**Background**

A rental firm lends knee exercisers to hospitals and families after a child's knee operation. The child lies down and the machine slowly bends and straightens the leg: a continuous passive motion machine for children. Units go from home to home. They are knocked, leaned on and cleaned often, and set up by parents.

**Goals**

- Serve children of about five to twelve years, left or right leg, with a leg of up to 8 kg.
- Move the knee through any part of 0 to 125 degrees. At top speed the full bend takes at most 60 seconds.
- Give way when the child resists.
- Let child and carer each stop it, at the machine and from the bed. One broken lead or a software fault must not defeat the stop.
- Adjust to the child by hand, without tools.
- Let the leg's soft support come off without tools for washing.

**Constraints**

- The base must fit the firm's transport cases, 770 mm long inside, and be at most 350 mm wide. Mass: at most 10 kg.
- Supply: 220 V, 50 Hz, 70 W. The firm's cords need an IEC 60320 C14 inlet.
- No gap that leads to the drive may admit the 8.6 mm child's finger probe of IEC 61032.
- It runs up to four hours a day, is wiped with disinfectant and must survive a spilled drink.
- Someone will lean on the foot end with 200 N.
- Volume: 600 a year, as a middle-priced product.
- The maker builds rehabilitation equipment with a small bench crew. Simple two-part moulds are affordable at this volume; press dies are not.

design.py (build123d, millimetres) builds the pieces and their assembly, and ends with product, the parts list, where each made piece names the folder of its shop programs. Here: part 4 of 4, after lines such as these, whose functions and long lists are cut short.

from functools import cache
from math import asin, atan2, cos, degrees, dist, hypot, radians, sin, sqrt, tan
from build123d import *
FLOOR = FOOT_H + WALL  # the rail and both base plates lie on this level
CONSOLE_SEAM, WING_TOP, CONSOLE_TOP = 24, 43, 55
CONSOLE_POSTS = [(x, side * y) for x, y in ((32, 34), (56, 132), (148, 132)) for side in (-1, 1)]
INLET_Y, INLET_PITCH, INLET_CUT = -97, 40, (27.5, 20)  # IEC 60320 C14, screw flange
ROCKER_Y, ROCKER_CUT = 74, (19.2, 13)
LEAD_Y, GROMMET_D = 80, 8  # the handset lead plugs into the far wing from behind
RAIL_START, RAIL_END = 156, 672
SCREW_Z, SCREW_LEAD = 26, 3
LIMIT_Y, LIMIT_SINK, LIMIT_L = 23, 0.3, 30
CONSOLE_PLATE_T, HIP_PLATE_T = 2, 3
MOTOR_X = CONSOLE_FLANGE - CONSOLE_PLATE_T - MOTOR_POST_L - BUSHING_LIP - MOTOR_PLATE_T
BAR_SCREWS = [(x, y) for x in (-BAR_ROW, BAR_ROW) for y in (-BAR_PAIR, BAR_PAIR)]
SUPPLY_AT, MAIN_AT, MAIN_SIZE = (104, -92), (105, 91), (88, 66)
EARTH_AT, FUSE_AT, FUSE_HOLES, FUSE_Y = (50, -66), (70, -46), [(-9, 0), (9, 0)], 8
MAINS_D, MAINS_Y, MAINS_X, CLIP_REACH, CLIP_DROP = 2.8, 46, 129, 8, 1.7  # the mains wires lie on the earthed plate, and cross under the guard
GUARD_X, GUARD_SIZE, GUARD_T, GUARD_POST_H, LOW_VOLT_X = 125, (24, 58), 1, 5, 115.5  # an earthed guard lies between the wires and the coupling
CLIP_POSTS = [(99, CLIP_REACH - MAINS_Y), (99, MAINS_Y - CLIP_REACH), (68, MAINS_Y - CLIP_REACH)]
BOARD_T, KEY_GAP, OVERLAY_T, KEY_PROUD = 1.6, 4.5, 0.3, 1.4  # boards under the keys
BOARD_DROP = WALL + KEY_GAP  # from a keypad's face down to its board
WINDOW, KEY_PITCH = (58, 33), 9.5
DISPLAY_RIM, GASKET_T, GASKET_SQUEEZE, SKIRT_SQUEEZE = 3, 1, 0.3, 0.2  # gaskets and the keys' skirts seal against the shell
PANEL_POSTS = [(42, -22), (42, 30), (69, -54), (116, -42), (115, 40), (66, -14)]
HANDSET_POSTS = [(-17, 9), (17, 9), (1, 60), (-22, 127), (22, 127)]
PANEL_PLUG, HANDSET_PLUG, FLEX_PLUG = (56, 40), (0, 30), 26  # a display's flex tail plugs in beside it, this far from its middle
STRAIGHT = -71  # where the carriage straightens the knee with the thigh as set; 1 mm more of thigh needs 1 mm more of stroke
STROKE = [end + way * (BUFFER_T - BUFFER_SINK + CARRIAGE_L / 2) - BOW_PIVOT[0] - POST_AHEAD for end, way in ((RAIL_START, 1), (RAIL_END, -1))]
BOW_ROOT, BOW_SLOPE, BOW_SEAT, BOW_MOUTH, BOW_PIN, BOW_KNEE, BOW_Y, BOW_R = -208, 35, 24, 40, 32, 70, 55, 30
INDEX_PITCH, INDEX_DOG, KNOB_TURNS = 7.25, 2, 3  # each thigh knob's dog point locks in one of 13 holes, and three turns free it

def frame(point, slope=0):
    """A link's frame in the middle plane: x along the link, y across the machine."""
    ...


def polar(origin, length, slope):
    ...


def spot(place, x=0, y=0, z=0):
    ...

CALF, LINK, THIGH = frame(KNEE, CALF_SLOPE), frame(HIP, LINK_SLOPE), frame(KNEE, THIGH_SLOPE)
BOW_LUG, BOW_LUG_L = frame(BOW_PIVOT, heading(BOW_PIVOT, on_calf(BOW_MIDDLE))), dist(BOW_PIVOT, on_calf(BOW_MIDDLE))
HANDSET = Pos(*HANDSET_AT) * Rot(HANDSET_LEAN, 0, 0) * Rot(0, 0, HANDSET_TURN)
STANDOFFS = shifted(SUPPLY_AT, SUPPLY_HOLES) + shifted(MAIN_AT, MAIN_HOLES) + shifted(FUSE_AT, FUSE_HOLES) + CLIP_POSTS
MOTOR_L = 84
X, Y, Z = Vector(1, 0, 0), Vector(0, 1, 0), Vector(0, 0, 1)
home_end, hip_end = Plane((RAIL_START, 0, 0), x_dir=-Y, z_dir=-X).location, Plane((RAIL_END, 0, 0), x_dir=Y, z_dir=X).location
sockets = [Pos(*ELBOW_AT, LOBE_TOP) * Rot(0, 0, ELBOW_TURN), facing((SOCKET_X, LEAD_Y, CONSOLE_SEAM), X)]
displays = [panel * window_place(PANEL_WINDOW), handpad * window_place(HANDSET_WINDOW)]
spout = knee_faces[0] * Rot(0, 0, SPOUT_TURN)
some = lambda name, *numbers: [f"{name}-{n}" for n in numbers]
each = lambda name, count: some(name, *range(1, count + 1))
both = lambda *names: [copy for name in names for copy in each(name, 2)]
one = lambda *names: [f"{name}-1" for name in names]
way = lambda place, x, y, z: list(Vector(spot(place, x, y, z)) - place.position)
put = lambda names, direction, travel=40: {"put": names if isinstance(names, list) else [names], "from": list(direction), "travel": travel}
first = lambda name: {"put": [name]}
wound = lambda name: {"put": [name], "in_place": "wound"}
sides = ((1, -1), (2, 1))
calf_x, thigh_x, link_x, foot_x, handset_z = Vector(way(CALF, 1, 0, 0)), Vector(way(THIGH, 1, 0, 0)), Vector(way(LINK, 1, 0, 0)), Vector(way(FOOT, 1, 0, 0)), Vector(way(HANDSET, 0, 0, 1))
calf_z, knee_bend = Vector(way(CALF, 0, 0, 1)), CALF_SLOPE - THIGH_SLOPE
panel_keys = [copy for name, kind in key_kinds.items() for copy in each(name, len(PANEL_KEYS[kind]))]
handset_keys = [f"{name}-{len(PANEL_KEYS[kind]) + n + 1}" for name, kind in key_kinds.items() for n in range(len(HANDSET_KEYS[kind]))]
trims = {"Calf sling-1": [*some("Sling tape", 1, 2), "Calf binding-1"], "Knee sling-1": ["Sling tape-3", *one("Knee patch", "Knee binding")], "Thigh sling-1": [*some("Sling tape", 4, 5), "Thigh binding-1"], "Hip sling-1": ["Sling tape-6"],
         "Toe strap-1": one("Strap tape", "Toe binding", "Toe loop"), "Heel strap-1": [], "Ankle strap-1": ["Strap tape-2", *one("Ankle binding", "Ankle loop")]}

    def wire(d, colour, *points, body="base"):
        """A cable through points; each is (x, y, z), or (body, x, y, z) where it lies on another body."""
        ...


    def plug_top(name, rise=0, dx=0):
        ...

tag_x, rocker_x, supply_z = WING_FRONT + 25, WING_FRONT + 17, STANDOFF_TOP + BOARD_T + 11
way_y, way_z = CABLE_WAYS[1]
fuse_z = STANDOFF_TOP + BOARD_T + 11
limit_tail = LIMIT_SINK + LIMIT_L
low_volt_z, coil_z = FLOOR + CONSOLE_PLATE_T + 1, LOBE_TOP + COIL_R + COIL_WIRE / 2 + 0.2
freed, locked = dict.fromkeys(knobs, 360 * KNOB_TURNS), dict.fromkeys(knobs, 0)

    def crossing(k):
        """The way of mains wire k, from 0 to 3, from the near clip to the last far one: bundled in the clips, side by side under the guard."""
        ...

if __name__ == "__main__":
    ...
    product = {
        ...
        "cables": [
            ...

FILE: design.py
            wire(3, "grey", spot(hip_end, -LIMIT_Y, SCREW_Z, limit_tail), (708, -21, 25), (713, -8, 24), (712, 30, way_z), (708, 43, way_z), (700, way_y - 1.7, way_z), (RAIL_END, way_y - 1.7, way_z), (RAIL_START, way_y - 1.7, way_z), (135, way_y - 1.7, way_z),
                 (127, 49, 28), (129, 57, 35), (139, 68, 34), plug_top("end", 7), plug_top("end")),
            wire(3, "grey", spot(home_end, -LIMIT_Y, SCREW_Z, limit_tail), (120, 25, 26), (117, 35, 26), (120, 48, 31), (125, 58, 33), plug_top("home", 7), plug_top("home")),
            wire(3, "grey", spot(sockets[1], z=-12), (152, LEAD_Y + 3, 26), (149, 93, 32), plug_top("handset", 9), plug_top("handset")),
            # the panel lead has a loop of 230 mm, so that the top can lie beside the base while it is plugged in
            wire(4, "grey", (*PANEL_PLUG, CONSOLE_TOP - BOARD_DROP - BOARD_T - 4), (59, 46, 37), (68, 68, 36.5), (72, 105, 36.5), (97, 128, 36.5), (122, 110, 36.5), (116, 80, 36.5), plug_top("panel", 9), plug_top("panel")),
            *[wire(0.3, "#c88a2c", *[spot(place, 0, y, 1) for y in (WINDOW[1] / 2 + DISPLAY_RIM, FLEX_PLUG - 2)]) for place in displays],
            wire(1.8, "red", (MOTOR_X - MOTOR_L - 2, 12, SCREW_Z), (23.5, 18, 28), (28, 23, 31), (40, 26, 31), (70, 36, 29), (87, 52, 33), plug_top("motor", 9, -2), plug_top("motor", 2, -2)),
            wire(1.8, "black", (MOTOR_X - MOTOR_L - 2, -12, SCREW_Z), (23.3, -9, 33), (23.2, 0, 36), (23.4, 13, 37), (28, 22, 35), (40, 25, 33), (72, 34, 30), (91, 52, 33), plug_top("motor", 9, 2), plug_top("motor", 2, 2)),
            *[wire(1.8, colour, (SUPPLY_AT[0] + 33.5, SUPPLY_AT[1] + 2 * k, supply_z), (137.5 + k, -86 + 2 * k, 34), (127 + k, -58, 37), (LOW_VOLT_X + 1 + k, -41, 31),
                   *[(LOW_VOLT_X + k, y, low_volt_z + rise) for y, rise in ((-37.5, 10), (-35.5, 2.2), (-30, 0), (-26, 0), (26, 0), (30, 0), (35.5, 2.2), (37.5, 10))],
                   (108 + k, 42 + k, 35), (86, 52 + k, 39), plug_top("supply", 11, 2 * k), plug_top("supply", 2, 2 * k))
              for colour, k in (("red", -1), ("black", 1))],
            wire(MAINS_D, "brown", (tag_x, INLET_Y + 7, 21), (59, -86, 23), (60, -74, 31), (61, -61, 33), (FUSE_AT[0] - 9, FUSE_AT[1] - FUSE_Y, fuse_z)),
            wire(MAINS_D, "blue", (tag_x, INLET_Y - 7, 21), (60, -103, 26), (59, -94, 35), (56, -70, 37), (59, -46, 35), (FUSE_AT[0] - 9, FUSE_AT[1] + FUSE_Y, fuse_z)),
            wire(MAINS_D, "blue", (FUSE_AT[0] + 13, FUSE_AT[1] + FUSE_Y, 20), (90, -40.5, 17), *crossing(0), (55, 49, 16), (52, 58, 24), (51, 66, 27.5), (rocker_x, ROCKER_Y - 4, 27.5)),
            wire(MAINS_D, "brown", (FUSE_AT[0] + 13, FUSE_AT[1] - FUSE_Y, 20), (89, -50, 17.5), *crossing(2), (57, 51, 15.5), (54.5, 58, 15.5), (51.5, 65, 18.5), (rocker_x, ROCKER_Y - 4, 20.5)),
            wire(MAINS_D, "blue", (rocker_x, ROCKER_Y + 4, 27.5), (53, 76, 26), (54.5, 67, 24), (50.5, 58, 19), (50.5, 51, 13.5), (55, 46.5, 11.6), *crossing(1)[::-1], (89, -49, 10.6), (87, -58, 12), (80, -64, 18), (73, -72, 29), (70, -86, 32), (SUPPLY_AT[0] - 33.5, SUPPLY_AT[1] - 4, supply_z)),
            wire(MAINS_D, "brown", (rocker_x, ROCKER_Y + 4, 20.5), (53, 76, 19), (55, 67, 14), (55, 57, 10.5), (58.5, 50, 10.4), *crossing(3)[::-1], (92, -51, 10.6), (90, -59, 13), (85, -64, 21), (78, -72, 28), (73, -82, 31), (SUPPLY_AT[0] - 33.5, SUPPLY_AT[1] + 4, supply_z)),
            wire(2.2, "#9bb020", (tag_x, INLET_Y, 28), (60, -96, 24), (61, -87, 13), (*polar(EARTH_AT, 15, -60), FLOOR + CONSOLE_PLATE_T + 2)),
        ],
        "order": [
            first("Rail-1"),
            {"group": "carriage", "steps": [
                first("Carriage-1"), put("Lead nut-1", Z), {"group": "post", "steps": [first("Post foot-1"), put("Post-1", Z)]}, put("@post", Z), put(some("Carriage screw", 5, 6, 7, 8), Z),
                *[step for n, side in sides for step in (put(f"Slider-{n}", Y * side), put(some("Carriage screw", 2 * n - 1, 2 * n), Y * side), put(f"Post bush-{n}", Y * side))],
                put("Lead screw-1", X, 600)]},  # it is turned into its nut
            *[put(lip, X, 520) for lip in both("Slot lip")], put("@carriage", X, 600),

            *[step for n, side in sides for step in (
                {"group": f"end plate {n}", "steps": [first(f"End plate-{n}"), put(f"Buffer-{n}", X * -side), put(f"Limit switch-{n}", X * side)]}, put(f"@end plate {n}", X * side, 60))],
            *[put([f"Bearing outer ring-{n}", f"Bearing inner ring-{n}"], X * side, 50) for n, side in ((2, -1), (1, -1), (3, 1))],
            put("Screw circlip-1", -Z, 20),
            {"group": "console chassis", "steps": [first("Console base plate-1"), put(each("Standoff", len(STANDOFFS)) + both("Guard standoff") + one("Earth stud"), -Z), put(each("Floor nut", 4), Z), put(both("Inlet nut"), X),
                                                   put("Handset socket-1", X), put("Socket nut-1", -X)]},
            {"group": "hip chassis", "steps": [first("Hip base plate-1"), put(some("Floor nut", 5, 6), Z)]},
            put("@console chassis", -X), put(each("Rail screw", 4), -X, 32), put("@hip chassis", X), put(some("Rail screw", 5, 6, 7, 8), X),
            *[put(f"Cable bush-{n}", X * side, 15) for n, side in sides], put(each("Wire clip", len(CLIP_POSTS)), Z),
            put("Wire guard-1", -X), put(both("Guard screw"), Z),  # over the mains wires and the 24 V pair, which are laid now
            {"group": "screw hub", "steps": [first("Coupling hub-2"), put(some("Drive pin", 3, 4), -X)]},
            put("@screw hub", -X), put("Hub set screw-2", Z), put("Coupling rubber-1", -X), put(each("Motor post", 4), -X),
            {"group": "motor", "steps": [
                {"put": one("Gearmotor", "Gearmotor shaft")}, put("Motor plate-1", X), put(each("Motor screw", 4), X), put(each("Motor bushing", 4), X), put("Coupling hub-1", X), put(both("Drive pin"), X), put("Hub set screw-1", Z)]},
            {"put": ["@motor"], "path": [[-10, 0, 0], [0, 0, 60]]}, put(each("Bushing screw", 4), -X),
            put(one("Power supply", "Main board", "Fuse holder", "Earth terminal"), Z), put("Earth washer-1", Z), put(each("Board screw", len(STANDOFFS)) + one("Earth nut"), Z),
            {"group": "cross bar", "steps": [first("Cross bar-1"), put(both("Hinge dowel"), -Y), put(some("Hinge dowel", 3, 4), Y)]},
            put("Bar seat-1", Z), put("@cross bar", Z), put(each("Bar screw", len(BAR_SCREWS)), -Z),
            put(one("Console bottom", "Hip bottom"), -Z), put(each("Floor screw", 6), -Z), put(each("Rubber foot", 8), -Z),
            put("Mains switch-1", Z), put("Mains inlet-1", -X),
            {"group": "console top", "steps": [
                first("Console top-1"), put("Panel overlay-1", Z), put(panel_keys, -Z),
                {"group": "panel", "steps": [first("Panel board-1"), put("Panel display-1", Z), put("Display gasket-1", Z)]}, put("@panel", -Z), put(each("Panel screw", len(PANEL_POSTS)), -Z)]},
            {"group": "hip cover", "steps": [first("Hip cover-1"), put("Lead socket-1", Z), put("Elbow nut-1", -Z)]},
            put("@hip cover", Z), put(some("Housing screw", 7, 8, 9, 10), -Z),  # the knee socket's lead is first drawn through the rail to J5; the console stays open
            {"group": "calf frame", "steps": [
                first("Bow-1"), put(both("Bow lug"), way(BOW_LUG, -1, 0, 0)),
                *[step for n, side in sides for step in (
                    put(f"Calf clamp-{n}", way(CALF * frame((0, 0), BOW_SLOPE), 1, 0, 0)), put(f"Spring pin-{n}", Y * side),
                    {"group": f"calf tube {n}", "steps": [first(f"Calf tube-{n}"), put(f"Link sleeve-{n}", calf_x, 100), put(some("Link lug", 2 * n - 1, 2 * n), -calf_z)]},
                    put(f"@calf tube {n}", calf_x), put(f"Knee eye-{n}", calf_x), put(f"Long spring pin-{n}", Y * side), put([f"Knee bush-{n}", f"Knee stop-{n}"], Y * -side), put(f"Knee bush-{n + 2}", Y * side))]]},
            put("@calf frame", Z), put("Nylon washer-1", -Y), put("Bow pivot screw-1", -Y), put("Nylon washer-2", Y), put("Lock nut-1", Y),
            *[step for n, side in sides for step in (
                {"group": f"lower link {n}", "steps": [
                    first(f"Lower link-{n}"), put(f"Thigh collar-{n}", -link_x), put(f"Pivot bush-{n}", Y * side), put(f"Pivot bush-{n + 2}", Y * -side),
                    {"group": f"thigh extension {n}", "steps": [first(f"Thigh extension-{n}"), put(f"Hip knuckle-{n}", -link_x), put(f"Hip bush-{n}", Y * side), put(f"Hip bush-{n + 2}", Y * -side)]},
                    put(f"@thigh extension {n}", -link_x, 140), put(f"Stop screw-{n}", Y * -side), put(f"Thigh knob-{n}", Y * side)]},
                put(f"@lower link {n}", X, 250),
                {"group": f"hinge plate {n}", "steps": [first(f"Hinge plate-{n}"), put(f"Hip pin-{n}", Y * side)]},
                put(f"@hinge plate {n}", Y * side), put(some("Hinge screw", 2 * n - 1, 2 * n), Y * side), put(f"Hip washer-{n}", Y * -side),
                put(f"Hip pivot screw-{n}", Y * -side), put(f"Shim washer-{n}", Y * side), put(f"Link pivot screw-{n}", Y * side), put(f"Lock nut-{n + 1}", Y * -side),
                {"group": f"thigh bar {n}", "steps": [first(f"Thigh bar-{n}"), put(f"Pivot boss-{n}", Y * side), put(f"Knee hub-{n}", -thigh_x), put(f"Spring pin-{n + 2}", Y * side), put(f"Tube plug-{n}", thigh_x)]},
                {"group": f"knee pin {n}", "steps": [first(f"Knee pin-{n}"), put(f"Knee key-{n}", thigh_x)]},
                put(f"@thigh bar {n}", Y * -side), put(f"@knee pin {n}", Y * side), put(f"Knee circlip-{n}", -thigh_x, 15),
                put(f"Short link-{n}", Y * side), put(some("Brass pivot", n, n + 2), Y * side), put(some("Brass screw", n, n + 2), Y * side))],
            put(one("Knee sensor", "Knee sensor rotor"), -Y), {"group": "sensor cap", "steps": [first("Sensor cap-1"), put("Sensor grommet-1", way(spout, 0, -1, 0)), put("Lead collar-1", Y)]},
            put("@sensor cap", -Y), put(both("Cap screw"), -Y), put("Knee cap-1", Y), put(some("Cap screw", 3, 4), Y), put("Cable elbow-1", Z),
            {"group": "foot", "steps": [
                first("Foot bracket-1"), put("Clinch nut-1", Y), put("Clinch nut-2", -Y),
                {"group": "foot plate", "steps": [first("Foot plate-1"), put("Foot insert-1", foot_x), put(both("Sole tape"), foot_x), put("Sole pad-1", foot_x)]},
                put("@foot plate", foot_x), put("Swivel screw-1", foot_x), put(["Swivel washer-1", "Nylon washer-3"], -foot_x), put(["Lock nut-4", "Foot knob-1"], -foot_x),
                *[step for n, side in sides for step in (
                    {"group": f"calf extension {n}", "steps": [first(f"Calf extension-{n}"), put(f"Ankle hub-{n}", -calf_x), put(f"Tilt pin-{n}", Y * -side), put(some("Lock pin", 2 * n - 1, 2 * n), Y * -side),
                                                              put([f"Hub lock disc-{n}", f"Bracket lock disc-{n}"], Y * -side), put(f"Guide bush-{n}", calf_x, 120), put(f"Guide plug-{n}", calf_x)]},
                    put(some("Lock pin", 2 * n + 3, 2 * n + 4), Y * side), put(f"@calf extension {n}", Y * side), put(f"Thrust bearing-{n}", Y * side), put(f"Ankle knob-{n}", Y * side))]]},
            put("@foot", -calf_x, 120), *[step for n, side in sides for step in (put(f"Stop screw-{n + 2}", Y * -side), put(f"Star knob-{n}", Y * side))],
            *[wound(copy) for strip in trims for copy in (strip, *trims[strip])],  # tapes and bindings are sewn on the flat strip, and are wound on with it
            {"group": "handset", "steps": [
                first("Handset front-1"), put("Handset overlay-1", handset_z), put(handset_keys, -handset_z),
                {"group": "handset board", "steps": [first("Handset board-1"), put("Handset display-1", handset_z), put("Display gasket-2", handset_z)]},
                {"group": "handset back", "steps": [first("Handset back-1"), put("Grommet-1", way(HANDSET, 0, -1, 0)), put("Cord grip-1", handset_z), put(both("Grip screw"), handset_z)]},
                put("@handset board", -handset_z), put("@handset back", -handset_z), put(each("Handset screw", len(HANDSET_POSTS)), -handset_z)]},
            put("Handset plug-1", X),  # the machine now runs from a 24 V bench supply, with the console top beside it: RV1 to RV3 are set and sealed
            put("@console top", Z), put(each("Housing screw", len(CONSOLE_POSTS)), -Z), put(both("Inlet screw"), -X), put("Mains plug-1", -X), put("@handset", handset_z),
        ],
        "show": [
            {"move": {"carriage": 0, "thigh length": 0, **freed}, "seconds": 0.3},
            {"move": {"carriage": 0, "thigh length": 2 * INDEX_PITCH, "calf length": -40, "ankle tilt": 15, "foot swivel": 15}, "seconds": 0.7},
            {"move": {"carriage": 0, "thigh length": 0, "calf length": 0, "ankle tilt": 0, "foot swivel": 0}, "seconds": 0.6},
            {"move": {"carriage": 0, "thigh length": 0, **locked}, "seconds": 0.3},
            {"move": {"carriage": STROKE[1] - 5, "thigh length": 0}, "seconds": 2},
            {"move": {"carriage": STRAIGHT, "thigh length": 0}, "seconds": 2.4},
            {"move": {"carriage": 0, "thigh length": 0}, "seconds": 0.6},
        ],
        "spec": {"grams": 9000, "volts": 220, "watts": 70},
    }
